**Kick-off: small parallel gripper for assembly machines**

Our catalogue customers build pick-and-place machines in small numbers. They need a compact pneumatic gripper with two parallel jaws. We expect to sell 400 a year.

**The work**
- The main part is 35 mm wide and must sit 25 mm deep between the fingers. Other parts are held by the customer's own tools, which have two M5 screw holes 13 mm apart.
- Each jaw moves 5 mm, at 100 mm/s.
- Grip is 90 N a jaw at 6 bar, over the whole stroke. Payload is 0.9 kg on gentle moves, held by friction alone (coefficient 0.1, safety factor 2).
- The jaws must centre the part within 0.2 mm.

**The machine around it**
- The gripper bolts by one side to a 36 mm square plate. The plate has a 24 mm centring spigot, 3 mm high, and four M4 screws on a 22 mm square.
- Filtered air comes at 3.5 to 8 bar through 4 mm hoses. Valves, throttles and the check valves that hold pressure if the supply fails belong to the machine.
- Customers sense the end positions with 4 mm round magnetic switches, or with a proximity switch beside a jaw.
- It works indoors at 5 to 60 °C, with some dust.

**Limits**
- At most 100 mm long, 85 mm wide with the jaws open and 45 mm high, without hoses, switches and tools.
- At most 450 g, since it rides on a moving arm.
- At least 500,000 cycles between greasings.

**Money and making**
The list price should be near €320, so it must cost us no more than €150 to make. We are a small machining shop. There is no budget for dies or moulds, and one fitter builds every unit, so nothing may need fitting by hand.

# The design

Positions are in millimetres from the body's front face, on the piston's axis.

## What the grip asks for

**1. Load cases.** Two jaws at 90 N hold 2 × 0.1 × 90 / (2 × 9.81) = 0.92 kg, so payload and grip are one requirement. The hard case is 8 bar. The ribs leave up to 114 N at 6 bar (point 7), so 114 × 8/6 = 152 N a jaw, acting between the tool screws, far ahead of any guide. A second case is one jaw meeting the part first, when the whole piston force can go sideways.

## From one piston to two jaws

**2. One piston and a wedge yoke.** Two crosswise pistons with racks and a pinion would each need about 170 N before friction: 170 / 0.6 = 283 mm², a 19 mm bore. That means two honed bores, twice the seals and cut gears, against the cost aim. Bell cranks add pivots, and their force changes along the stroke. A yoke with two straight slots gives constant force and ties the jaws together.

**3. Slots at 45 degrees.** Piston and jaws then move 1:1, 5 mm each. At 30 degrees a 22 mm bore would do, but the piston stroke grows by 3.7 mm, which the cylinder and the yoke's room must both find. The mounting pattern keeps the body wide anyway, so little is saved.

**4. Bore 28, rod 8, closing on the pull.** The yoke narrows toward its nose and fits between the closed jaws, so retracting closes them. The pull is π/4 × (28² − 8²) × 0.6 = 339 N, or 170 N a jaw before friction. A 25 mm bore gives 132 N, of which the ribs leave 88 N: short of 90 N even before the seals and rollers take their share. A 10 mm rod would cost 8 N a jaw, and the 8 mm rod is strong enough in itself (point 8).

**5. Rollers in hardened slots.** Each roller carries 170 / sin 45° = 240 N at 6 bar. On 5.4 mm of contact that is about 740 MPa, and 850 MPa at 8 bar. Roller and slot must be hard: 100Cr6 on case-hardened 16MnCr5. The slots are open outward and relieved inside, so a straight wheel can grind them.

## Keeping long fingers straight

**6. Plain ribs in two bolted cheeks.** Ball guides would add bought precision parts to every unit; the cost aim decides against them. Each jaw has a 2.94 mm rib above and below, with 22 mm of straight flank, in 3 mm grooves. The grip acts 33 mm ahead of the ribs. With the roller forces the moment is 114 × 33 + 170 × 6 − 170 × 4.5 ≈ 4.0 N m, and the peak flank pressure about (170/22 + 6 × 4,020/22²) / 2.6 = 22 MPa, or 29 MPa at 8 bar. Separate cheeks let a plain cutter reach the blind grooves.

**7. Friction is the real cost of ribs.** The flank forces add up to about 560 N. At a greased friction of 0.1 they take 56 N of the 170 N and leave about 114 N. The 24 N above the rating must also cover the seals and rollers, so grease is part of the rating. Four cups in the cheeks keep a store of it.

**8. Centring by a spine.** The yoke has an upright spine, 5.94 mm wide, in a 6 mm slot of the body. After the 25 µm coat, 0.035 mm of play remains. If one jaw is blocked at 8 bar, 452 N goes sideways. With the jaws closed, the spine takes about 385 N of it, at 385 / 38 = 10 MPa. With the jaws open, the roller is farther out and the rod's bush takes about 370 N instead. That bends the rod at the yoke with 370 × 11 = 4,100 N mm, or 4,100 / 50 = 82 MPa. The rod bears that (303 yields at about 200 MPa). Its joint to the yoke isn't shown: one M3 screw must hold the same moment and the pull, so its grade, preload and fatigue have to be worked out before release.

**9. Fingers.** They are 9 mm thick and stand 32 mm apart closed, 42 mm open. Thread length for M5 sets the thickness; bending at the shoulder is only 152 × 13.5 / 169 = 12 MPa.

## A cylinder inside the mounting block

**10. A 43 mm square body.** At 40 mm, the switch slots would leave 1.2 mm beside the bore; at 43 mm they leave 2.7. The centring recess sits 21 mm behind the front face, so the 36 mm plate ends 3 mm short of the overhanging head. Wire inserts protect the mounting threads in the 6061-T6.

**11. Only the piston meets a stop.** Its hub meets the bore's floor when open, and its rear face meets a boss on the cover when closed. Ribs and yoke keep 0.6 mm spare at their ends. The brass piston doesn't screen its ring magnet from the switches.

**12. Rear closure.** The cover is held by a DIN 472 ring. At 8 bar it carries 0.8 × π/4 × 29² = 528 N, about 8 MPa on the groove's flank. The cover's seal passes two edges on its way in, the rear face and the ring's groove, so both have 20 degree lead-ins.

**13. Air.** Two M5 push-in fittings sit below the axis, where the wall is thick enough for their threads. Opening at 100 mm/s draws air through the rear 1.5 mm passage at 616 × 100 / 1.77 = 35 m/s, which is modest. There are no cables; switches and hoses belong to the machine.

## Making 400 a year from bar

- **Body:** milled in four set-ups, with bore, bush seat and rod gland cut in line. The cover's seat is finished on a lathe; the bore is honed, then all but the press-fit holes and the centring recess is hard anodised.
- **Cheeks:** milled from flat bar, hard anodised except in the dowel holes and cup seats.
- **Jaws and yoke:** milled 16MnCr5, case-hardened, ground on the working flanks, blackened. The roots of ribs and spine are rounded for the quench.
- **Rod, piston, bush, cover, cups:** turned from 303 stainless, brass, phosphor bronze, 6061-T6 and brass.
- **Rollers:** turned, hardened right through, ground.
- **Bought:** screws, dowels, drive pins, spring pins, inserts, four NBR O-rings, magnet, retaining ring, fittings.

## Building and greasing it

1. Fit inserts and dowels in the body, then the rod seal and the bush behind it.
2. Join rod, piston, magnet and seals; grease, and push them in from the rear.
3. Fit pocket pin, roller and drive pin to each jaw. The body's walls later shut the drive pins in, with 0.5 mm at each end.
4. Fill the cups and press them into the cheeks.
5. Run the jaws into the yoke's slots and stack them between the cheeks. Set this head on four dowels and tighten four M4 screws. The dowels set the play.
6. Tighten the yoke screw while a key in the piston screw holds the rod.
7. Fit cover, retaining ring, fittings and finger screws.

For greasing, the jaws are emptied, the supply is shut off and all air is let out at the machine's valves before both hoses are pulled: its check valves can hold air in the cylinder, which would whip a hose as it comes off, or throw the cover out once its ring is free. The cover comes out next, so that a key can hold the rod while the yoke screw is undone. Then the head comes off as a unit. The planned interval is a million cycles.

## Check against the brief

- **Stroke:** met, 5 mm a jaw.
- **Main part:** met. The 32 to 42 mm opening takes 35 mm, and the flat finger face is 32 mm long, for the 25 mm asked.
- **Grip and payload:** to be tested. The estimate is 170 − 56 = 114 N a jaw, 24 N above the target, and leaves out friction in the seals and rollers. With oil alone it may fall to little over 90 N before their share, and so miss the target. Fast moves halve the payload.
- **Speed:** to be tested; the machine's throttles set it.
- **Centring:** to be tested. Spine play is 0.035 mm; rib play allows about 0.07 mm at a fingertip.
- **Plate, tools, hoses, switches:** met for fit (recess 24, M4 on 22, M5 at 13, hoses 4, slots 4.2 mm); how well the switches read the magnet is to be tested. A spring pin in each jaw serves as the proximity flag.
- **Pressure:** to be tested at both ends of the range; at 8 bar the yoke's joint is still to be worked out (point 8).
- **Temperature:** to be tested, with NBR seals and matching grease.
- **Size:** met, 90 long, 75 wide open, 43 high, within 100, 85 and 45.
- **Mass:** met, 405 g by estimate, within 450 g.
- **Greasing interval:** to be tested.
- **No hand fitting:** not shown. Sizes and dowels set every clearance, but an m6 dowel may have only 0.012 mm of play in its cheek hole, so tolerances on hole spacing and coat must be worked out.
- **Cost:** not costed. Bar stock, plain ribs and standard seals serve it, without dies or moulds; parts and hours must be totalled against €150 before release.

Still open: the jaw channel has no wiper, so dust can reach the grease. A wiper must be added, unless a life test in dust shows 500,000 cycles without it. A trade-off I accept: the gripper has no spring and relies on the machine's check valves if air fails. The wall outside each cheek screw's counterbore is only 0.44 mm, and 0.24 mm at its chamfered mouth. That isn't settled: the cheek must be thicker, as the body's height allows.

design.py (build123d, millimetres) builds the pieces and their assembly, and ends with product, the parts list, where each made piece names the folder of its shop programs. Its other words: bodies: what moves as one, the first standing still; joins: how the copies of a body hold; joints: a tree, each at 0 in the pose drawn; flexible: thin and springy; stops: copies that meet at the end of a range; loops: pins that close a linkage; cables: drawn only; order: each copy with the way it comes from, and how far; show: about six seconds of the product at work; stands: false if it is held, hung or bolted down; mounted: what a wall, door or bench holds; along: threaded on before the wire is fixed; part_of: the larger machine; yearly: how many are made in a year; spec: the ratings, loads, sizes and flows of such a product; drives: what moves each axis; tools: tool points with their payload.

FILE: design.py
"""Pneumatic two-jaw parallel gripper, bore 28, 5 mm a jaw, drawn closed.

X runs from the body's front face toward the fingertips, Y is the jaw travel, Z is up.
"""
from math import cos, pi, radians, sin, tan

from build123d import *


# Standard parts
PITCH = {3: 0.5, 4: 0.7, 5: 0.8}
CAP_HEAD = {3: (5.5, 2.5), 4: (7, 3), 5: (8.5, 4)}  # ISO 4762: head diameter, key
CLEARANCE = {3: 3.4, 4: 4.5}
TAP_LEAD, RUN_OUT = 2.5, 1.6  # pitches: the tap's tip past the full thread, and the drilled hole past the tap's tip
POINT = 140  # drill point
PRESS = 0.01  # a dowel's hole is this much under size, and the m6 dowel is over size
EDGE = 0.2
LEAD_IN = 0.3
HARD_COAT = 0.025  # hard anodising of body and cheeks; half of it grows on each face, so it takes this much from a fit
GUIDE_PLAY = 0.035  # left in each guide after the coat
GUIDE_GAP = HARD_COAT + GUIDE_PLAY

# Body
BODY_L, BODY_W = 41, 43
AXIS_Z = BODY_W / 2
RECESS_D, RECESS_DEPTH, RECESS_CHAMFER, RECESS_X = 24, 3.5, 0.7, -21  # H8 centring seat for the host's adapter plate
MOUNT_M, MOUNT_PITCH = 4, 22
INSERT_D, INSERT_L, INSERT_SUNK = 4.9, 4, 0.3
INSERT_CHAMFER = 0.3
INSERT_DRILL_D, INSERT_DRILL = 4.2, (12.5, 8.1)  # the front pair runs on across the ends of the cheek screws' holes, the rear pair to DIN 76
FORK_ROOM, FORK_ROOM_DEPTH = (35, 13), 7  # as high as the channel, so that its walls shut the drive pins in
YOKE_ROOM, YOKE_ROOM_DEPTH, ROOM_R = (24, 10), 11.6, 2.6
GUIDE_W, GUIDE_H = 6, 19  # the upright slot in which the yoke's spine runs
ROOM_CHAMFER = 0.5
SLOT_D, SLOT_MOUTH, SLOT_Y, SLOT_Z, SLOT_L = 4.2, 2.5, 18.8, (0, 8), 25  # C-slots for 4 mm cylinder switches

# Cylinder
BORE, STROKE, BORE_FLOOR_X = 28, 5, -19.5
ROD_BORE, ROD_PASS = 8, 8.4
ROD_D = ROD_BORE - 0.03
ROD_SEAL, GLAND_D, GLAND_W = (8, 1.5), 10.5, 2
BUSH_D, BUSH_L, BUSH_SUNK, BUSH_PRESS = 12, 4.5, 0.2, 0.04
BUSH_BORE = ROD_BORE + 0.02  # closes to size as the bush is pressed in
BUSH_X = BORE_FLOOR_X + BUSH_SUNK + BUSH_L
SEAT_D, SEAT_DEPTH, SEAL_LEAD = 29, 9, 30  # the cover's seat; past the rear port it ends in a cone that leads the piston seal in
SEAT_MOUTH, SEAT_TAPER, SEAT_BLEND = 29.8, 20, 1  # ISO 3601-2 lead-ins for the cover seal, at the rear face and again past the retaining ring's groove
SEAT_LEAD = (SEAT_MOUTH - SEAT_D) / 2 / tan(radians(SEAT_TAPER))
RING_GROOVE_D, RING_GROOVE_W, RING_LIP, RING_T = 30.4, 1.3, 2.1, 1.2  # DIN 472 29 x 1.2
PORT_M, PORT_THREAD, PORT_X, PORT_Z = 5, 4.5, (-20.3, -32.8), -10  # ISO 16030 M5 ports, to close and to open, below the axis where the wall is thick
PASSAGE_D, PASSAGE_DEPTH = 1.5, 13.5
FITTING_THREAD, FITTING_L, HOSE_D = 3.5, 15, 4
BAR, MOST_BAR = 6, 8

# Piston, rod and cover
PISTON_D, PISTON_L, PISTON_LAND = 27.7, 7.5, 1.2  # the bush and the yoke's spine keep it clear of the bore
PISTON_SEAL, PISTON_GROOVE_D, PISTON_GROOVE_W = (24.5, 2), 24.6, 2.65
HUB_D, HUB_L = 15.95, 2.5
MAGNET_D, MAGNET_BORE, MAGNET_T = 26, 16, 2
PISTON_X = BORE_FLOOR_X - STROKE
ROD_L, ROD_IN_PISTON = 19, 4
ROD_X = PISTON_X - ROD_IN_PISTON
PILOT_D, PILOT_PLAY = 5, 0.2  # the rod's pilot in the yoke has play, so that the yoke lines up in its guide before it is screwed tight
SPIGOT_SEAL, SPIGOT_GROOVE_D, SPIGOT_GROOVE_W, SPIGOT_GROOVE_Z = (6.5, 1), 6.5, 1.5, 1.9
PISTON_SCREW, SINK_HEAD_D, HEAD_SUNK = (4, 8), 9, 0.3  # the head lies below the face that stops on the cover
SINK_D = SINK_HEAD_D + 2 * HEAD_SUNK
COVER_D, COVER_T, COVER_HUB_D, COVER_HUB_L = 28.94, 4.3, 12, 2.5
COVER_SEAL, COVER_GROOVE_D, COVER_GROOVE_W, COVER_GROOVE_Z = (26.5, 1.5), 26.6, 2, 1.9  # the groove lies wholly past the seat's lead-in
COVER_LEAD, COVER_BOSS_D = 0.6, 14  # the boss stops the piston and keeps the rear port open
RING_X = -BODY_L + RING_LIP
COVER_X = RING_X + RING_T + COVER_T
COVER_BOSS_L = PISTON_X - PISTON_L - COVER_X

# Head
HEAD_L, CHEEK_W, CHEEK_T, CHANNEL = 61, 14, 9, 13
CHEEK_SCREW, CHEEK_PCD, CHEEK_CBORE_D, CHEEK_CBORE = (4, 16), 32, 7.5, 4.2
CHEEK_SCREW_AT = CHEEK_PCD / 2 * cos(radians(45))
CHEEK_HOLE = 4.3  # ISO 273 fine
DOWEL_D, DOWEL_L, DOWEL_Y, DOWEL_REAM, DOWEL_DRILL = 3, 8, 6, 4.5, 5.2  # two in each cheek fix the channel's width
DOWEL_PILOT, DOWEL_SLIP = 2.8, 0.02
GROOVE_X, GROOVE_W, GROOVE_DEPTH, GROOVE_L = 3.5, 3, 1.8, 59.2  # for the jaws' ribs
CUP_X, CUP_Y, CUP_D, CUP_SUNK = CHEEK_W / 2, 24.5, 8, 1  # brass cups that keep a store of grease over each jaw
CUP_L, CUP_BORE, CUP_DEPTH, CUP_PRESS = 5, 6, 4, 0.03
CUP_Z = CHANNEL / 2 + CHEEK_T - CUP_SUNK - CUP_L
FEED_D, FEED_X = 1.5, 4  # from a cup into the groove

# Jaw
JAW_T, JAW_GAP, JAW_HEEL = 12.5, 0.3, 0.7
SHOULDER_X, TIP_X, TIP_BEVEL = 23, 49, 2.2
FINGER_Y, FINGER_T = 16, 9
ROOT_R = 0.5  # inside corners, for the quench
SLOPE_X, SLOPE_R, WEDGE = 13, 3.5, 45  # the jaw's inner face and the cams share one angle
FINGER_SCREW, FINGER_SCREW_X = (5, 8), (30, 43)  # the nearest stock length, which ends 1 short of flush
POCKET_W, POCKET_END, POCKET_DEPTH = 8, 14.5, 2
FLAG_D, FLAG_BORE, FLAG_X, FLAG_PROUD = 3, 1.8, 7, 4  # ISO 8752 spring pin in the pocket, a flag for the host's switches
FLAG_L = 12  # driven home to the flat floor of its hole
FLAG_Y = HEAD_L / 2 - POCKET_DEPTH + FLAG_PROUD
PIN_D, PIN_L, PIN_X, PIN_Y, EYE_R, EYE_ROOT_R = 3, 12, -2.5, 7, 3.5, 1.6
FORK_W, FORK_SPARE = 6.4, 0.3
TOE_X, TOE_Y = 5.7, 0.5  # the fork's plates carry the ribs on to the middle of the head
END_SPARE = 0.6  # room beyond each end of the stroke, so that only the piston meets a stop
RIB_W, RIB_EDGE = GROOVE_W - GUIDE_GAP, 0.15
RIB_Z = CHANNEL / 2 + GROOVE_DEPTH - GUIDE_GAP / 2
RIB_END = GROOVE_L / 2 - STROKE - END_SPARE

# Yoke and rollers
YOKE_NOSE_X, YOKE_SCREW = 6, (3, 20)
YOKE_W, YOKE_T = 31, 6
YOKE_REAR_X = END_SPARE - YOKE_ROOM_DEPTH
SPINE_W, SPINE_L, SPINE_R = GUIDE_W - GUIDE_GAP, -YOKE_REAR_X - STROKE - END_SPARE, 0.4
CAM_W, PRONG, OVERTRAVEL = 6, 3.3, 1.3  # the slots are open at their outer ends
RELIEF_D, RELIEF_PAST = 6.2, 1.6  # a hole at the inner end, in which the ground flanks run out
CAM_L = STROKE / sin(radians(WEDGE))
CAM = Location((PIN_X, PIN_Y, 0), (0, 0, -WEDGE))  # on the far roller with the jaws closed, X along its slot toward the relief
ROLLER_D, ROLLER_BORE, ROLLER_L = CAM_W - 0.03, PIN_D + 0.03, 6
PILOT_L = ROD_X + ROD_L - YOKE_REAR_X

# Places that repeat
MOUNT_X = (RECESS_X + MOUNT_PITCH / 2, RECESS_X - MOUNT_PITCH / 2)
MOUNT_Z = (MOUNT_PITCH / 2, -MOUNT_PITCH / 2)
MOUNT_HOLES = [(x, z) for x in MOUNT_X for z in MOUNT_Z]
CHEEK_HOLES = [(j * CHEEK_SCREW_AT, k * CHEEK_SCREW_AT) for k in (1, -1) for j in (1, -1)]
DOWEL_HOLES = [(j * DOWEL_Y, k * CHEEK_SCREW_AT) for k in (1, -1) for j in (1, -1)]

# Thread each screw takes up
CHEEK_GRIP = CHEEK_SCREW[1] - (CHEEK_W - CHEEK_CBORE)
YOKE_GRIP = YOKE_SCREW[1] - (YOKE_NOSE_X - ROD_X - ROD_L)
PISTON_GRIP = PISTON_SCREW[1] + HEAD_SUNK - (PISTON_L - ROD_IN_PISTON)
INSERT_TAP = INSERT_SUNK + INSERT_L + TAP_LEAD * PITCH[MOUNT_M]
CHEEK_DRILL = -MOUNT_X[0]

BELOW = (Align.CENTER, Align.CENTER, Align.MAX)
ABOVE = (Align.CENTER, Align.CENTER, Align.MIN)


def tap_depths(m, grip):
    """Depth of the tap's tip, and of the drilled hole, for a full thread as long as grip."""
    return grip + TAP_LEAD * PITCH[m], grip + (TAP_LEAD + RUN_OUT) * PITCH[m]


def hole(*steps, mouth=0.0, point=False):
    """A stepped hole down from z = 0: (diameter, depth) each, with a chamfered mouth and a drill's point."""
    r = steps[0][0] / 2
    outline, top = [(0, 0)] + [(r + mouth, 0)] * bool(mouth), mouth
    for d, depth in steps:
        outline += [(d / 2, -top), (d / 2, -depth)]
        top = depth
    outline.append((0, -top - point * steps[-1][0] / 2 / tan(radians(POINT / 2))))
    return revolved(outline)


def tapped(m, grip, mouth=EDGE):
    thread, drilled = tap_depths(m, grip)
    return hole((m, thread), (m - PITCH[m], drilled), mouth=mouth, point=True)


def revolved(outline):
    """A solid about Z from its half section: (radius, z) points, with a third size where the corner is rounded."""
    with BuildPart(mode=Mode.PRIVATE) as turned:
        with BuildSketch(Plane.XZ) as section:
            with BuildLine():
                Polyline(*[point[:2] for point in outline], close=True)
            make_face()
            for r, z, blend in (point for point in outline if len(point) == 3):
                fillet(near(section.vertices(), r, z), blend)
        revolve(axis=Axis.Z)
    return turned.part


def face_at(origin, normal):
    return Plane(origin=origin, z_dir=normal)


def cut(tool, *planes):
    with Locations(*planes):
        add(tool, mode=Mode.SUBTRACT)


def near(vertices, x, y):
    return vertices.sort_by_distance((x, y, 0))[0]


def guide_slot():
    with BuildSketch(mode=Mode.PRIVATE) as slot:
        SlotCenterToCenter(GUIDE_H, GUIDE_W, rotation=90)
    return slot.sketch


def make_body():
    """Origin: the middle of the front face."""
    lead = tan(radians(SEAL_LEAD))
    with BuildPart() as body:
        Box(BODY_L, BODY_W, BODY_W, align=(Align.MAX, Align.CENTER, Align.CENTER))
        chamfer(body.edges(), EDGE)
        # Cylinder, from the rear: cover seat, bore, bush seat, rod gland
        ring, floor, bush = RING_LIP + RING_GROOVE_W, BODY_L + BORE_FLOOR_X, BODY_L + BUSH_X
        cylinder = revolved([
            (0, 0), (SEAT_MOUTH / 2, 0), (SEAT_D / 2, -SEAT_LEAD, SEAT_BLEND), (SEAT_D / 2, -RING_LIP),
            (RING_GROOVE_D / 2, -RING_LIP), (RING_GROOVE_D / 2, -ring), (SEAT_MOUTH / 2, -ring), (SEAT_D / 2, -ring - SEAT_LEAD, SEAT_BLEND),
            (SEAT_D / 2, -SEAT_DEPTH), (BORE / 2, -SEAT_DEPTH - (SEAT_D - BORE) / 2 / lead), (BORE / 2, -floor),
            (BUSH_D / 2 + LEAD_IN, -floor), (BUSH_D / 2, -floor - LEAD_IN), (BUSH_D / 2, -bush),
            (GLAND_D / 2, -bush), (GLAND_D / 2, -bush - GLAND_W), (ROD_PASS / 2, -bush - GLAND_W), (ROD_PASS / 2, -BODY_L), (0, -BODY_L)])
        cut(cylinder, face_at((-BODY_L, 0, 0), (-1, 0, 0)))
        chamfer(body.faces().sort_by(Axis.X)[0].inner_wires()[0].edges(), EDGE)
        # Room for the forks and the yoke
        for size, depth in ((FORK_ROOM, FORK_ROOM_DEPTH), (YOKE_ROOM, YOKE_ROOM_DEPTH)):
            with BuildSketch(Plane.YZ):
                RectangleRounded(*size, ROOM_R)
            extrude(amount=-depth, mode=Mode.SUBTRACT)
        # The yoke's guide, which takes the side force when one jaw meets the work first
        extrude(Plane.YZ * guide_slot(), amount=-YOKE_ROOM_DEPTH, mode=Mode.SUBTRACT)
        chamfer(body.faces().sort_by(Axis.X)[-1].inner_wires()[0].edges(), ROOM_CHAMFER)
        # Screws and dowels of the cheeks
        m = CHEEK_SCREW[0]
        cut(hole((m, tap_depths(m, CHEEK_GRIP)[0]), (m - PITCH[m], CHEEK_DRILL), mouth=EDGE, point=True), *[face_at((0, y, z), (1, 0, 0)) for y, z in CHEEK_HOLES])
        cut(hole((DOWEL_D - PRESS, DOWEL_REAM), (DOWEL_PILOT, DOWEL_DRILL), mouth=LEAD_IN, point=True), *[face_at((0, y, z), (1, 0, 0)) for y, z in DOWEL_HOLES])
        # Mounting face
        cut(hole((RECESS_D, RECESS_DEPTH), mouth=RECESS_CHAMFER), face_at((RECESS_X, -BODY_W / 2, 0), (0, -1, 0)))
        for x, depth in zip(MOUNT_X, INSERT_DRILL):
            cut(hole((INSERT_D, INSERT_TAP), (INSERT_DRILL_D, depth), mouth=INSERT_CHAMFER), *[face_at((x, -BODY_W / 2, z), (0, -1, 0)) for z in MOUNT_Z])
        # Air ports
        thread, drilled = tap_depths(PORT_M, PORT_THREAD)
        port = hole((PORT_M, thread), (PORT_M - PITCH[PORT_M], drilled), (PASSAGE_D, PASSAGE_DEPTH), mouth=EDGE)
        cut(port, *[face_at((x, BODY_W / 2, PORT_Z), (0, 1, 0)) for x in PORT_X])
        # Switch slots
        cut(hole((SLOT_D, SLOT_L), mouth=EDGE, point=True), *[face_at((-BODY_L, SLOT_Y, z), (-1, 0, 0)) for z in SLOT_Z])
        with BuildSketch(Plane.XZ.offset(-BODY_W / 2)):
            with Locations(*[(-BODY_L, z) for z in SLOT_Z]):
                SlotOverall(2 * SLOT_L, SLOT_MOUTH)
        extrude(amount=BODY_W / 2 - SLOT_Y, mode=Mode.SUBTRACT)
        # Their lips are broken, along the side and at the rear
        for plane, middle, reach in ((Plane.XZ.offset(-BODY_W / 2), -BODY_L, SLOT_L), (Plane.YZ.offset(-BODY_L), BODY_W / 2, BODY_W / 2 - SLOT_Y)):
            with BuildSketch(plane):
                with Locations(*[(middle, z) for z in SLOT_Z]):
                    SlotOverall(2 * (reach + EDGE), SLOT_MOUTH + 2 * EDGE)
            extrude(amount=2 * EDGE, taper=45, mode=Mode.SUBTRACT)
    return body.part


def cheek_groove():
    with BuildSketch(mode=Mode.PRIVATE) as slot:
        with Locations((GROOVE_X, 0)):
            SlotOverall(GROOVE_L, GROOVE_W, rotation=90)
    return slot.sketch


def make_cheek():
    """Origin: the middle of the edge between the face on the body and the face toward the jaws."""
    screw_z = CHEEK_SCREW_AT - CHANNEL / 2
    with BuildPart() as cheek:
        Box(CHEEK_W, HEAD_L, CHEEK_T, align=(Align.MIN, Align.CENTER, Align.MIN))
        chamfer(cheek.edges(), EDGE)
        extrude(cheek_groove(), amount=GROOVE_DEPTH, mode=Mode.SUBTRACT)
        chamfer(cheek.faces().sort_by(Axis.Z)[0].inner_wires()[0].edges(), LEAD_IN)
        # Seats of the grease cups, and their feed holes
        cut(hole((CUP_D, CUP_SUNK + CUP_L), mouth=LEAD_IN), *[Location((CUP_X, y, CHEEK_T)) for y in (CUP_Y, -CUP_Y)])
        cut(hole((FEED_D, CHEEK_T)), *[Location((FEED_X, y, CHEEK_T)) for y in (CUP_Y, -CUP_Y)])
        # Screws and dowels
        cut(hole((CHEEK_CBORE_D, CHEEK_CBORE), (CHEEK_HOLE, CHEEK_W)), *[face_at((CHEEK_W, y, screw_z), (1, 0, 0)) for y in (CHEEK_SCREW_AT, -CHEEK_SCREW_AT)])
        cut(hole((DOWEL_D + DOWEL_SLIP, DOWEL_REAM), (DOWEL_PILOT, DOWEL_DRILL), mouth=LEAD_IN, point=True), *[face_at((0, y, screw_z), (-1, 0, 0)) for y in (DOWEL_Y, -DOWEL_Y)])
    return cheek.part


def jaw_outline():
    outer, back = HEAD_L / 2, FINGER_Y + FINGER_T
    eye = (PIN_X - EYE_R * sin(radians(WEDGE)), PIN_Y - EYE_R * cos(radians(WEDGE)))
    toe = (eye[0] + (eye[1] - TOE_Y) / tan(radians(WEDGE)), TOE_Y)
    instep = (TOE_X, FINGER_Y - (SLOPE_X - TOE_X) * tan(radians(WEDGE)))
    with BuildSketch(mode=Mode.PRIVATE) as outline:
        with BuildLine():
            Polyline(eye, toe, (TOE_X, TOE_Y), instep, (SLOPE_X, FINGER_Y), (TIP_X, FINGER_Y), (TIP_X, back), (SHOULDER_X, back), (SHOULDER_X, outer),
                     (JAW_GAP, outer), (JAW_GAP, PIN_Y + EYE_R), (PIN_X, PIN_Y + EYE_R))
            ThreePointArc((PIN_X, PIN_Y + EYE_R), (PIN_X - EYE_R, PIN_Y), eye)
        make_face()
        chamfer(near(outline.vertices(), TIP_X, FINGER_Y), TIP_BEVEL)
        chamfer(near(outline.vertices(), JAW_GAP, outer), JAW_HEEL)
        fillet([near(outline.vertices(), SLOPE_X, FINGER_Y), near(outline.vertices(), *instep)], SLOPE_R)
        fillet(near(outline.vertices(), SHOULDER_X, back), ROOT_R)
        fillet(near(outline.vertices(), JAW_GAP, PIN_Y + EYE_R), EYE_ROOT_R)
    return outline.sketch


def jaw_toe():
    """The part of the outline that lies too near the rib for a chamfer; its edges are only tumbled."""
    with BuildSketch(mode=Mode.PRIVATE) as toe:
        Rectangle(TOE_X + 1, PIN_Y + EYE_R - 1, align=Align.MIN)
        add(jaw_outline(), mode=Mode.INTERSECT)
    return toe.sketch


def jaw_rib(width=RIB_W):
    with BuildSketch(mode=Mode.PRIVATE) as rib:
        with Locations((GROOVE_X, 0)):
            SlotOverall(2 * RIB_END, width, rotation=90)
        split(bisect_by=Plane.XZ.offset(-TOE_Y), keep=Keep.BOTTOM)
    return rib.sketch


def make_jaw():
    """Slides between the cheeks with a rib in each, driven by the roller in its fork. Origin: on the piston's axis in the body's front face, with the jaw closed."""
    outer = HEAD_L / 2
    with BuildPart() as jaw:
        extrude(jaw_outline(), amount=JAW_T / 2, both=True)
        chamfer(jaw.faces().filter_by(Axis.Z).edges(), EDGE)
        extrude(jaw_toe(), amount=JAW_T / 2, both=True)
        # Guide ribs: their flat flanks take the moment of the grip, and their tops run on the floors of the grooves
        extrude(jaw_rib(), amount=RIB_Z, both=True)
        fillet([e for e in jaw.edges(Select.NEW).filter_by(Plane.XY) if e.center().Y > TOE_Y + EDGE], ROOT_R)
        levels = jaw.edges().group_by(Axis.Z)
        chamfer(levels[0] + levels[-1], RIB_EDGE)
        # Fork over the yoke, its floor along the yoke's flank
        with Locations(CAM * Pos(0, CAM_W / 2 + PRONG + FORK_SPARE)):
            Box(YOKE_W, YOKE_W, FORK_W, align=(Align.CENTER, Align.MAX, Align.CENTER), mode=Mode.SUBTRACT)
        cut(hole((PIN_D - PRESS, JAW_T / 2), mouth=LEAD_IN), *[face_at((PIN_X, PIN_Y, s * JAW_T / 2), (0, 0, s)) for s in (1, -1)])
        # Pocket, and the hole of its pin
        with BuildSketch(Plane.XZ.offset(-outer)):
            SlotOverall(2 * POCKET_END, POCKET_W)
        pocket = extrude(amount=POCKET_DEPTH, mode=Mode.PRIVATE)
        add(pocket.fillet(ROOT_R, pocket.edges().group_by(Axis.Y)[0]), mode=Mode.SUBTRACT)
        cut(hole((FLAG_D, FLAG_L - FLAG_PROUD), mouth=LEAD_IN), face_at((FLAG_X, outer - POCKET_DEPTH, 0), (0, 1, 0)))
        # Threads for the gripping tools
        cut(hole((FINGER_SCREW[0], FINGER_T)), *[face_at((x, FINGER_Y + FINGER_T, 0), (0, 1, 0)) for x in FINGER_SCREW_X])
    return jaw.part


def yoke_outline():
    with BuildSketch(mode=Mode.PRIVATE) as outline:
        with Locations((YOKE_REAR_X, 0)):
            Rectangle(YOKE_NOSE_X - YOKE_REAR_X, YOKE_W / 2, align=Align.MIN)
        with Locations(CAM * Pos(-CAM_L - OVERTRAVEL, CAM_W / 2 + PRONG)):
            Rectangle(YOKE_W, YOKE_W, align=(Align.MIN, Align.MAX), mode=Mode.INTERSECT)
        mirror(about=Plane.XZ)
    return outline.sketch


def cam_slots():
    with BuildSketch(mode=Mode.PRIVATE) as slots:
        with Locations(CAM * Pos(RELIEF_PAST, 0)):
            Circle(RELIEF_D / 2)
            Rectangle(2 * CAM_L, CAM_W, align=(Align.MAX, Align.CENTER))
        mirror(about=Plane.XZ)
    return slots.sketch


def yoke_spine(width=SPINE_W):
    with BuildSketch(mode=Mode.PRIVATE) as spine:
        with Locations((YOKE_REAR_X, 0)):
            RectangleRounded(SPINE_L, width, SPINE_R + (width - SPINE_W) / 2, align=(Align.MIN, Align.CENTER))
    return spine.sketch


def make_yoke():
    """Its two cam slots move the jaws 1:1 with the piston; pushed forward, it opens them. Its spine runs in the body. Origin: as the jaw's."""
    with BuildPart() as yoke:
        Box(YOKE_W, YOKE_W, YOKE_T)
        extrude(yoke_spine(), amount=GUIDE_H / 2, both=True)
        fillet(yoke.edges(Select.NEW), ROOT_R)
        extrude(yoke_outline(), amount=GUIDE_H, both=True, mode=Mode.INTERSECT)
        chamfer([e for e in yoke.edges().filter_by(Plane.XY) if e.center().X > YOKE_REAR_X + EDGE and (abs(e.center().Y) > GUIDE_W or e.center().X > 0)], LEAD_IN)
        extrude(cam_slots(), amount=YOKE_T / 2, both=True, mode=Mode.SUBTRACT)
        cut(hole((PILOT_D, PILOT_L + LEAD_IN), (CLEARANCE[YOKE_SCREW[0]], YOKE_NOSE_X - YOKE_REAR_X), mouth=LEAD_IN), face_at((YOKE_REAR_X, 0, 0), (-1, 0, 0)))
    return yoke.part


def make_roller():
    """Turns on the drive pin and rolls along the yoke's slot. Origin: its middle."""
    with BuildPart() as roller:
        Cylinder(ROLLER_D / 2, ROLLER_L)
        Hole(ROLLER_BORE / 2)
        chamfer(roller.edges().filter_by(GeomType.CIRCLE), LEAD_IN)
    return roller.part


def groove(d, width, middle):
    """Cuts an O-ring's groove, down to diameter d, round the piece being built."""
    cut(revolved([(d / 2, -width / 2), (BORE, -width / 2), (BORE, width / 2), (d / 2, width / 2)]), Location((0, 0, middle)))


def make_piston_rod():
    """Along Z, from the piston's end to the yoke's."""
    with BuildPart() as rod:
        Cylinder(ROD_D / 2, ROD_L - PILOT_L, align=ABOVE)
        chamfer(rod.edges().filter_by(GeomType.CIRCLE), LEAD_IN)
        Cylinder((PILOT_D - PILOT_PLAY) / 2, ROD_L, align=ABOVE)
        chamfer(rod.edges().group_by(Axis.Z)[-1], LEAD_IN)
        groove(SPIGOT_GROOVE_D, SPIGOT_GROOVE_W, SPIGOT_GROOVE_Z)
        cut(tapped(YOKE_SCREW[0], YOKE_GRIP), Location((0, 0, ROD_L)))
        cut(tapped(PISTON_SCREW[0], PISTON_GRIP), face_at((0, 0, 0), (0, 0, -1)))
    return rod.part


def make_piston():
    """Along Z, down from the hub's face."""
    with BuildPart() as piston:
        Cylinder(HUB_D / 2, HUB_L, align=BELOW)
        with Locations((0, 0, -HUB_L)):
            Cylinder(PISTON_D / 2, PISTON_L - HUB_L, align=BELOW)
        rims = piston.edges().filter_by(GeomType.CIRCLE)
        chamfer(rims.group_by(SortBy.RADIUS)[-1] + rims.group_by(Axis.Z)[-1], LEAD_IN)
        groove(PISTON_GROOVE_D, PISTON_GROOVE_W, -HUB_L - PISTON_LAND - PISTON_GROOVE_W / 2)
        add(hole((ROD_BORE, ROD_IN_PISTON), mouth=LEAD_IN), mode=Mode.SUBTRACT)
        with Locations(face_at((0, 0, -PISTON_L), (0, 0, -1))):
            CounterSinkHole(CLEARANCE[PISTON_SCREW[0]] / 2, SINK_D / 2, counter_sink_angle=90)
    return piston.part


def make_rod_bush():
    with BuildPart() as bush:
        Cylinder((BUSH_D + BUSH_PRESS) / 2, BUSH_L, align=BELOW)
        Hole(BUSH_BORE / 2)
        chamfer(bush.edges().filter_by(GeomType.CIRCLE), LEAD_IN)
    return bush.part


def make_rear_cover():
    """Along Z, from the rim's inner face: the boss rises toward the piston, and the hub behind is there to grip it by."""
    r, boss, hub, end = COVER_D / 2, COVER_BOSS_D / 2, COVER_HUB_D / 2, COVER_T + COVER_HUB_L
    with BuildPart() as cover:
        add(revolved([(0, COVER_BOSS_L), (boss, COVER_BOSS_L), (boss, 0), (r - COVER_LEAD * tan(radians(SEAL_LEAD)), 0), (r, -COVER_LEAD),
                      (r, -COVER_T), (hub, -COVER_T), (hub, -end), (0, -end)]))
        rims = cover.edges().filter_by(GeomType.CIRCLE).group_by(Axis.Z)
        chamfer(rims[0] + rims[-1], LEAD_IN)
        groove(COVER_GROOVE_D, COVER_GROOVE_W, -COVER_GROOVE_Z)
    return cover.part


def make_grease_cup():
    """Stands on its open end."""
    with BuildPart() as cup:
        Cylinder((CUP_D + CUP_PRESS) / 2, CUP_L, align=ABOVE)
        chamfer(cup.edges().filter_by(GeomType.CIRCLE), LEAD_IN)
        cut(hole((CUP_BORE, CUP_DEPTH), mouth=EDGE), face_at((0, 0, 0), (0, 0, -1)))
    return cup.part


# Bought parts

def key_socket(key, top, depth):
    with BuildPart(mode=Mode.PRIVATE) as socket:
        with BuildSketch(Plane.XY.offset(top)):
            RegularPolygon(key / 2, 6, major_radius=False)
        extrude(amount=-depth)
    return socket.part


def make_cap_screw(m, length):
    head, key = CAP_HEAD[m]
    with BuildPart() as screw:
        Cylinder(head / 2, m, align=ABOVE)
        Cylinder(m / 2, length, align=BELOW)
        rims = screw.edges().filter_by(GeomType.CIRCLE).group_by(Axis.Z)
        chamfer(rims[0] + rims[-1], m / 10)
        add(key_socket(key, m, 0.55 * m), mode=Mode.SUBTRACT)
    return screw.part


def make_piston_screw():
    m, length = PISTON_SCREW
    with BuildPart() as screw:
        add(revolved([(0, 0), (SINK_HEAD_D / 2, 0), (m / 2, (m - SINK_HEAD_D) / 2), (m / 2, -length), (0, -length)]))
        chamfer(screw.edges().group_by(Axis.Z)[0], m / 10)
        add(key_socket(2.5, 0, 1.8), mode=Mode.SUBTRACT)
    return screw.part


def make_pocket_pin():
    """As it sits in its hole, with the slot nearly shut. Origin: its outer end."""
    slot = 0.2
    with BuildPart() as pin:
        Cylinder(FLAG_D / 2, FLAG_L, align=BELOW)
        chamfer(pin.edges().filter_by(GeomType.CIRCLE), FLAG_D / 10)
        Hole(FLAG_BORE / 2)
        Box(FLAG_D, slot, FLAG_L, align=(Align.MAX, Align.CENTER, Align.MAX), mode=Mode.SUBTRACT)
    return pin.part


def make_pin(d, length):
    with BuildPart() as pin:
        Cylinder(d / 2, length, align=ABOVE)
        chamfer(pin.edges().filter_by(GeomType.CIRCLE), d / 10)
    return pin.part


def make_o_ring(bore, cord):
    # Drawn round as bought, reaching into the faces that squeeze it
    with BuildPart() as ring:
        Torus((bore + cord) / 2, cord / 2)
    return ring.part


def make_magnet_ring():
    with BuildPart() as magnet:
        Cylinder(MAGNET_D / 2, MAGNET_T, align=ABOVE)
        Hole(MAGNET_BORE / 2)
    return magnet.part


def make_thread_insert():
    with BuildPart() as insert:
        Cylinder(INSERT_D / 2, INSERT_L, align=BELOW)
        add(hole((MOUNT_M, INSERT_L), mouth=EDGE), mode=Mode.SUBTRACT)
    return insert.part


def make_retaining_ring():
    width, offset, gap, lug, lug_depth, eye = 2.8, 0.6, 4.5, 1.7, 3.8, 1
    r = RING_GROOVE_D / 2
    with BuildPart() as ring:
        with BuildSketch():
            Circle(r)
            with Locations((offset, 0)):
                Circle(r - width + offset, mode=Mode.SUBTRACT)
            with PolarLocations(r - lug_depth + lug, 2, start_angle=-21, angular_range=84):
                Circle(lug)
                Circle(eye, mode=Mode.SUBTRACT)
            with Locations((r, 0)):
                Rectangle(r, gap, mode=Mode.SUBTRACT)
        extrude(amount=RING_T)
    return ring.part


def make_air_fitting():
    """Origin: the face of its sealing ring."""
    flats, seal, hexagon, collar, way, socket = 8, 0.5, 5, 1.2, 2.2, 11
    with BuildPart() as fitting:
        Cylinder(PORT_M / 2, FITTING_THREAD, align=BELOW)
        Cylinder(flats / 2 - 0.1, FITTING_L - 2 * collar, align=ABOVE)
        Cylinder(HOSE_D / 2 + 0.7, FITTING_L, align=ABOVE)
        with BuildSketch(Plane.XY.offset(seal)):
            RegularPolygon(flats / 2, 6, major_radius=False)
        extrude(amount=hexagon)
        with Locations((0, 0, FITTING_L)):
            Cylinder(flats / 2 - 0.2, collar, align=BELOW)
        cut(hole((HOSE_D, socket), (way, FITTING_L + FITTING_THREAD), mouth=LEAD_IN), Location((0, 0, FITTING_L)))
    return fitting.part


def at(x, y, z, way=(0, 0, 1)):
    """A place measured from the piston's axis, with the piece's Z along way."""
    return Location(Plane(origin=(x, y, AXIS_Z + z), x_dir=(0, 1, 0) if way[0] else (1, 0, 0), z_dir=way))


FRONT, REAR, FAR, NEAR, UP, DOWN = (1, 0, 0), (-1, 0, 0), (0, 1, 0), (0, -1, 0), (0, 0, 1), (0, 0, -1)
SIDES = (1, -1)

if __name__ == "__main__":
    cheek, jaw, roller, cup = make_cheek(), make_jaw(), make_roller(), make_grease_cup()
    drive_pin, dowel = make_pin(PIN_D, PIN_L), make_pin(DOWEL_D, DOWEL_L)
    cheek_screw, finger_screw = make_cap_screw(*CHEEK_SCREW), make_cap_screw(*FINGER_SCREW)
    insert, fitting, pocket_pin = make_thread_insert(), make_air_fitting(), make_pocket_pin()
    assembly = Compound(children=[
        at(0, 0, 0) * make_body(),  # Body-1
        *[at(x, INSERT_SUNK - BODY_W / 2, z, NEAR) * insert for x, z in MOUNT_HOLES],  # Thread insert
        *[at(-DOWEL_L / 2, y, z, FRONT) * dowel for y, z in DOWEL_HOLES],  # Cheek dowel
        at(BUSH_X + GLAND_W / 2, 0, 0, FRONT) * make_o_ring(*ROD_SEAL),  # Rod seal-1
        at(BUSH_X, 0, 0, FRONT) * make_rod_bush(),  # Rod bush-1
        at(ROD_X, 0, 0, FRONT) * make_piston_rod(),  # Piston rod-1
        at(ROD_X + SPIGOT_GROOVE_Z, 0, 0, FRONT) * make_o_ring(*SPIGOT_SEAL),  # Spigot seal-1
        at(PISTON_X, 0, 0, FRONT) * make_piston(),  # Piston-1
        at(PISTON_X - HUB_L - PISTON_LAND - PISTON_GROOVE_W / 2, 0, 0, FRONT) * make_o_ring(*PISTON_SEAL),  # Piston seal-1
        at(PISTON_X - HUB_L, 0, 0, FRONT) * make_magnet_ring(),  # Magnet ring-1
        at(PISTON_X - PISTON_L + HEAD_SUNK, 0, 0, REAR) * make_piston_screw(),  # Piston screw-1
        at(COVER_X, 0, 0, FRONT) * make_rear_cover(),  # Rear cover-1
        at(COVER_X - COVER_GROOVE_Z, 0, 0, FRONT) * make_o_ring(*COVER_SEAL),  # Cover seal-1
        at(RING_X, 0, 0, FRONT) * make_retaining_ring(),  # Retaining ring-1
        *[at(x, BODY_W / 2, PORT_Z, FAR) * fitting for x in PORT_X],  # Air fitting
        at(0, 0, 0) * make_yoke(),  # Yoke-1
        at(YOKE_NOSE_X, 0, 0, FRONT) * make_cap_screw(*YOKE_SCREW),  # Yoke screw-1
        *[at(0, 0, 0, (0, 0, s)) * jaw for s in SIDES],  # Jaw
        *[at(PIN_X, s * PIN_Y, -PIN_L / 2) * drive_pin for s in SIDES],  # Drive pin
        *[at(PIN_X, s * PIN_Y, 0) * roller for s in SIDES],  # Roller
        *[at(FLAG_X, s * FLAG_Y, 0, (0, s, 0)) * pocket_pin for s in SIDES],  # Pocket pin
        *[at(x, s * (FINGER_Y + FINGER_T), 0, (0, s, 0)) * finger_screw for s in SIDES for x in FINGER_SCREW_X],  # Finger screw
        *[at(0, 0, s * CHANNEL / 2, (0, 0, s)) * cheek for s in SIDES],  # Cheek
        *[at(CUP_X, j * CUP_Y, s * CUP_Z, (0, 0, s)) * cup for s in SIDES for j in SIDES],  # Grease cup
        *[at(CHEEK_W - CHEEK_CBORE, y, z, FRONT) * cheek_screw for y, z in CHEEK_HOLES],  # Cheek screw
    ])


def copies(name, *numbers):
    return [f"{name}-{n}" for n in numbers]


def thread(male, d, start, end, pitch=None):
    return {"male": male, "d": d, "pitch": pitch or PITCH[d], "from": [0, 0, start], "to": [0, 0, end]}


def put(names, way, travel):
    return {"put": names, "from": way, "travel": travel}


def slot_way(side):
    return [-cos(radians(WEDGE)), side * sin(radians(WEDGE)), 0]


def o_ring(size):
    return {"bought": "ORING {}x{}".format(*size), "material": "rubber NBR", "finish": "black rubber"}


def cap_screw(size):
    return {"bought": "ISO4762 M{}x{}".format(*size), "finish": "blackened steel"}


PULL_AREA = pi / 4 * (BORE**2 - ROD_BORE**2)
GRIP_N = 90  # a jaw at 6 bar, between the finger screws, all along the stroke, with rollers and ribs greased (friction 0.1)
RIB_GRIP_N = 114  # what the ribs leave of the pull at 6 bar; the fingers must bear it even if seals and rollers take nothing
GRIP_X = sum(FINGER_SCREW_X) / 2
ALUMINIUM = {"material": "aluminium 6061-T6", "finish": "aluminium"}
BRASS = {"material": "brass C360", "finish": "brass"}

product = {
    "name": "Pneumatic parallel jaw gripper",
    "yearly": 400,
    "part_of": "pick-and-place machine",
    "stands": False,
    "mounted": ["Body-1"],
    "pieces": {
        "Body": {"folder": "body", **ALUMINIUM},
        "Cheek": {"folder": "cheek", **ALUMINIUM},
        "Jaw": {"folder": "jaw", "material": "case-hardening steel 16MnCr5", "finish": "blackened steel"},
        "Yoke": {"folder": "yoke", "material": "case-hardening steel 16MnCr5", "finish": "blackened steel"},
        "Piston rod": {"folder": "piston_rod", "material": "stainless steel 303", "finish": "stainless steel"},
        "Piston": {"folder": "piston", **BRASS},
        "Rod bush": {"folder": "rod_bush", "material": "phosphor bronze", "finish": "bronze"},
        "Rear cover": {"folder": "rear_cover", **ALUMINIUM},
        "Roller": {"folder": "roller", "material": "bearing steel 100Cr6", "finish": "steel"},
        "Grease cup": {"folder": "grease_cup", **BRASS},
        "Drive pin": {"bought": f"ISO8734 {PIN_D}x{PIN_L} m6 dowel pin, hardened and ground", "material": "bearing steel 100Cr6", "finish": "steel"},
        "Cheek dowel": {"bought": f"ISO2338 {DOWEL_D}x{DOWEL_L}"},
        "Cheek screw": cap_screw(CHEEK_SCREW),
        "Finger screw": cap_screw(FINGER_SCREW),
        "Yoke screw": cap_screw(YOKE_SCREW),
        "Piston screw": {"bought": "ISO10642 M{}x{}".format(*PISTON_SCREW), "finish": "blackened steel"},
        "Pocket pin": {"bought": f"ISO8752 {FLAG_D}x{FLAG_L} slotted spring pin", "material": "spring steel", "finish": "blackened steel"},
        "Piston seal": o_ring(PISTON_SEAL),
        "Rod seal": o_ring(ROD_SEAL),
        "Spigot seal": o_ring(SPIGOT_SEAL),
        "Cover seal": o_ring(COVER_SEAL),
        "Retaining ring": {"bought": f"DIN472 {SEAT_D}x{RING_T} internal circlip", "material": "spring steel", "finish": "blackened steel", "flexible": True},
        "Magnet ring": {"bought": f"bonded NdFeB ring magnet {MAGNET_D}x{MAGNET_BORE}x{MAGNET_T}", "finish": "dark grey plastic", "grams": 4},
        "Thread insert": {"bought": f"DIN8140 wire thread insert M{MOUNT_M}x{INSERT_L}", "material": "stainless steel 304", "finish": "steel",
                          "threads": [thread(True, INSERT_D, 0, -INSERT_L, PITCH[MOUNT_M]), thread(False, MOUNT_M, 0, -INSERT_L)]},
        "Air fitting": {"bought": f"push-in fitting M{PORT_M} with sealing ring, for {HOSE_D} mm hose, 10 bar", "material": "brass C360", "finish": "nickel", "grams": 3.5,
                        "threads": [thread(True, PORT_M, 0, -FITTING_THREAD)]},
    },
    "bodies": {
        "housing": ["Body-1"],
        "piston": ["Piston-1", "Piston rod-1", "Piston seal-1", "Spigot seal-1", "Magnet ring-1", "Piston screw-1", "Yoke-1", "Yoke screw-1"],
        "far jaw": ["Jaw-1", "Drive pin-1", "Pocket pin-1", *copies("Finger screw", 1, 2)],
        "near jaw": ["Jaw-2", "Drive pin-2", "Pocket pin-2", *copies("Finger screw", 3, 4)],
        "far roller": ["Roller-1"],
        "near roller": ["Roller-2"],
    },
    "joins": [
        ["Rod bush-1", "Body-1", "press"],
        *[[f"Cheek dowel-{n}", "Body-1", "press"] for n in (1, 2, 3, 4)],
        *[[f"{pin}-{n}", f"Jaw-{n}", "press"] for pin in ("Drive pin", "Pocket pin") for n in (1, 2)],
        *[[cup, "Cheek-1", "press"] for cup in copies("Grease cup", 1, 2)],
        *[[cup, "Cheek-2", "press"] for cup in copies("Grease cup", 3, 4)],
        ["Magnet ring-1", "Piston-1", "glue"],
        *[[f"Cheek screw-{n}", "Body-1", "glue"] for n in (1, 2, 3, 4)],
        *[[screw, "Piston rod-1", "glue"] for screw in ("Yoke screw-1", "Piston screw-1")],
        # The circlip is drawn together with pliers and springs out into its groove
        ["Retaining ring-1", "Body-1", "snap"],
    ],
    "joints": [
        {"name": "piston", "type": "slide", "on": "housing", "moves": "piston", "at": [PISTON_X, 0, AXIS_Z], "axis": FRONT, "range": [0, STROKE]},
        {"name": "far jaw", "type": "slide", "on": "housing", "moves": "far jaw", "at": [GROOVE_X, FINGER_Y, AXIS_Z], "axis": FAR, "range": [0, STROKE]},
        {"name": "near jaw", "type": "slide", "on": "housing", "moves": "near jaw", "at": [GROOVE_X, -FINGER_Y, AXIS_Z], "axis": NEAR, "range": [0, STROKE]},
        *[{"name": f"{side} roller", "type": "hinge", "on": f"{side} jaw", "moves": f"{side} roller", "at": [PIN_X, s * PIN_Y, AXIS_Z], "axis": UP}
          for side, s in (("far", 1), ("near", -1))],
    ],
    "loops": [{"between": ["piston", side], "type": "slot", "at": [PIN_X, s * PIN_Y, AXIS_Z], "axis": UP, "along": slot_way(s)}
              for side, s in (("far roller", 1), ("near roller", -1))],
    "stops": [
        {"joint": "piston", "at": STROKE, "between": ["Piston-1", "Body-1"]},
        {"joint": "piston", "at": 0, "between": ["Piston-1", "Rear cover-1"]},
    ],
    # Rated and peak are the pull that closes the jaws, at 6 and 8 bar; the push is 9% more. The host's exhaust throttles set the speed.
    "drives": [{"joint": "piston", "by": ["Body-1", "Piston-1"], "rated": round(PULL_AREA * BAR / 10), "peak": round(PULL_AREA * MOST_BAR / 10), "speed": 100}],
    "tools": [{"on": "Jaw-1", "at": [GRIP_X, FINGER_Y, AXIS_Z], "payload_kg": 0.9}],  # shared by both jaws, and listed on one
    # Supply: filtered air, 6 bar (3.5 to 8), from the host's 5/2 valve through two 4 mm hoses, which end at the fittings.
    # Air fitting-1 feeds the rod side and closes the jaws; Air fitting-2 feeds the cover side and opens them.
    # There is no electric rail: the valve, the stop circuit and the switches that read the magnet belong to the host.
    "cables": [],
    # Grease: PTFE-filled, NLGI 2, fit for NBR and free of molybdenum disulphide. The grip is rated with it.
    # Every million cycles the head comes off: rollers, slots, spine and ribs are greased anew, and the cups refilled through their feed holes.
    "order": [
        {"put": ["Body-1"]},
        put(copies("Thread insert", 1, 2, 3, 4), NEAR, 10),
        put(copies("Cheek dowel", 1, 2, 3, 4), FRONT, 10),
        put(["Rod seal-1"], REAR, 35),
        put(["Rod bush-1"], REAR, 35),
        {"group": "piston", "steps": [
            {"put": ["Piston rod-1"]},
            put(["Spigot seal-1"], REAR, 8),
            put(["Piston-1"], REAR, 10),
            put(["Piston screw-1"], REAR, 15),
            put(["Magnet ring-1"], FRONT, 25),
            put(["Piston seal-1"], REAR, 10)]},
        # The bore and the seals are greased.
        put(["@piston"], REAR, 40),
        # Each roller's bore is greased before its pin is pressed through.
        *[{"group": f"jaw {n}", "steps": [
            {"put": [f"Jaw-{n}"]},
            put([f"Pocket pin-{n}"], way, 15),
            put([f"Roller-{n}"], REAR, 10),
            put([f"Drive pin-{n}"], UP, 20)]} for n, way in ((1, FAR), (2, NEAR))],
        # The cups are filled with grease; pressing them home primes the feed holes.
        *[{"group": f"cheek {n}", "steps": [{"put": [f"Cheek-{n}"]}, put(copies("Grease cup", 2 * n - 1, 2 * n), way, 10)]} for n, way in ((1, UP), (2, DOWN))],
        # The yoke's slots and spine are greased, and each jaw runs in along its slot.
        {"group": "slide", "steps": [{"put": ["Yoke-1"]}, *[put([f"@jaw {n}"], slot_way(s), 20) for n, s in ((1, 1), (2, -1))]]},
        # The grooves are greased. The head is stacked on the lower cheek, then gripped across both cheeks and set on the dowels.
        {"group": "head", "steps": [{"put": ["@cheek 2"]}, put(["@slide"], UP, 15), put(["@cheek 1"], UP, 15)]},
        put(["@head"], FRONT, 25),
        put(copies("Cheek screw", 1, 2, 3, 4), FRONT, 60),
        # A key in the piston screw holds the rod while the yoke screw is tightened.
        put(["Yoke screw-1"], FRONT, 70),
        # The cover's seal and its seat are greased.
        {"group": "cover", "steps": [{"put": ["Rear cover-1"]}, put(["Cover seal-1"], FRONT, 8)]},
        put(["@cover"], REAR, 15),
        put(["Retaining ring-1"], REAR, 10),
        put([*copies("Finger screw", 1, 2), *copies("Air fitting", 1, 2)], FAR, 20),
        put(copies("Finger screw", 3, 4), NEAR, 20),
    ],
    "show": [
        {"move": {"piston": STROKE}, "seconds": 1},
        {"move": {"piston": STROKE}, "seconds": 0.5},
        {"move": {"piston": 0}, "seconds": 1},
        {"move": {"piston": 0}, "seconds": 1},
        {"move": {"piston": STROKE}, "seconds": 0.6},
        {"move": {"piston": 0}, "seconds": 0.6},
        {"move": {"piston": STROKE}, "seconds": 0.6},
        {"move": {"piston": 0}, "seconds": 0.6},
    ],
    "spec": {
        "grams": 405,
        "size": [BODY_L + TIP_X, None, BODY_W],
        "mates": [["Body-1", f"holes {MOUNT_PITCH}"], ["Jaw-1", "M5"]],
        "work": [{"drive": "piston", "by": "fluid", "out": "far jaw", "travel": STROKE, "newtons": GRIP_N, "rated": round(PULL_AREA * BAR / 10)}],
        "flows": [{"of": "air", "bar": BAR, "in": [x, BODY_W / 2 + FITTING_L - 1, AXIS_Z + PORT_Z], "out": [x, 0, AXIS_Z + PORT_Z], "bore": PASSAGE_D} for x in PORT_X],
        "loads": [{"in": "Body-1", "bar": MOST_BAR},
                  *[{"on": f"Jaw-{n}", "newtons": RIB_GRIP_N * MOST_BAR / BAR, "way": [0, s, 0], "at": [GRIP_X, s * FINGER_Y, AXIS_Z]} for n, s in ((1, 1), (2, -1))]],
    },
}
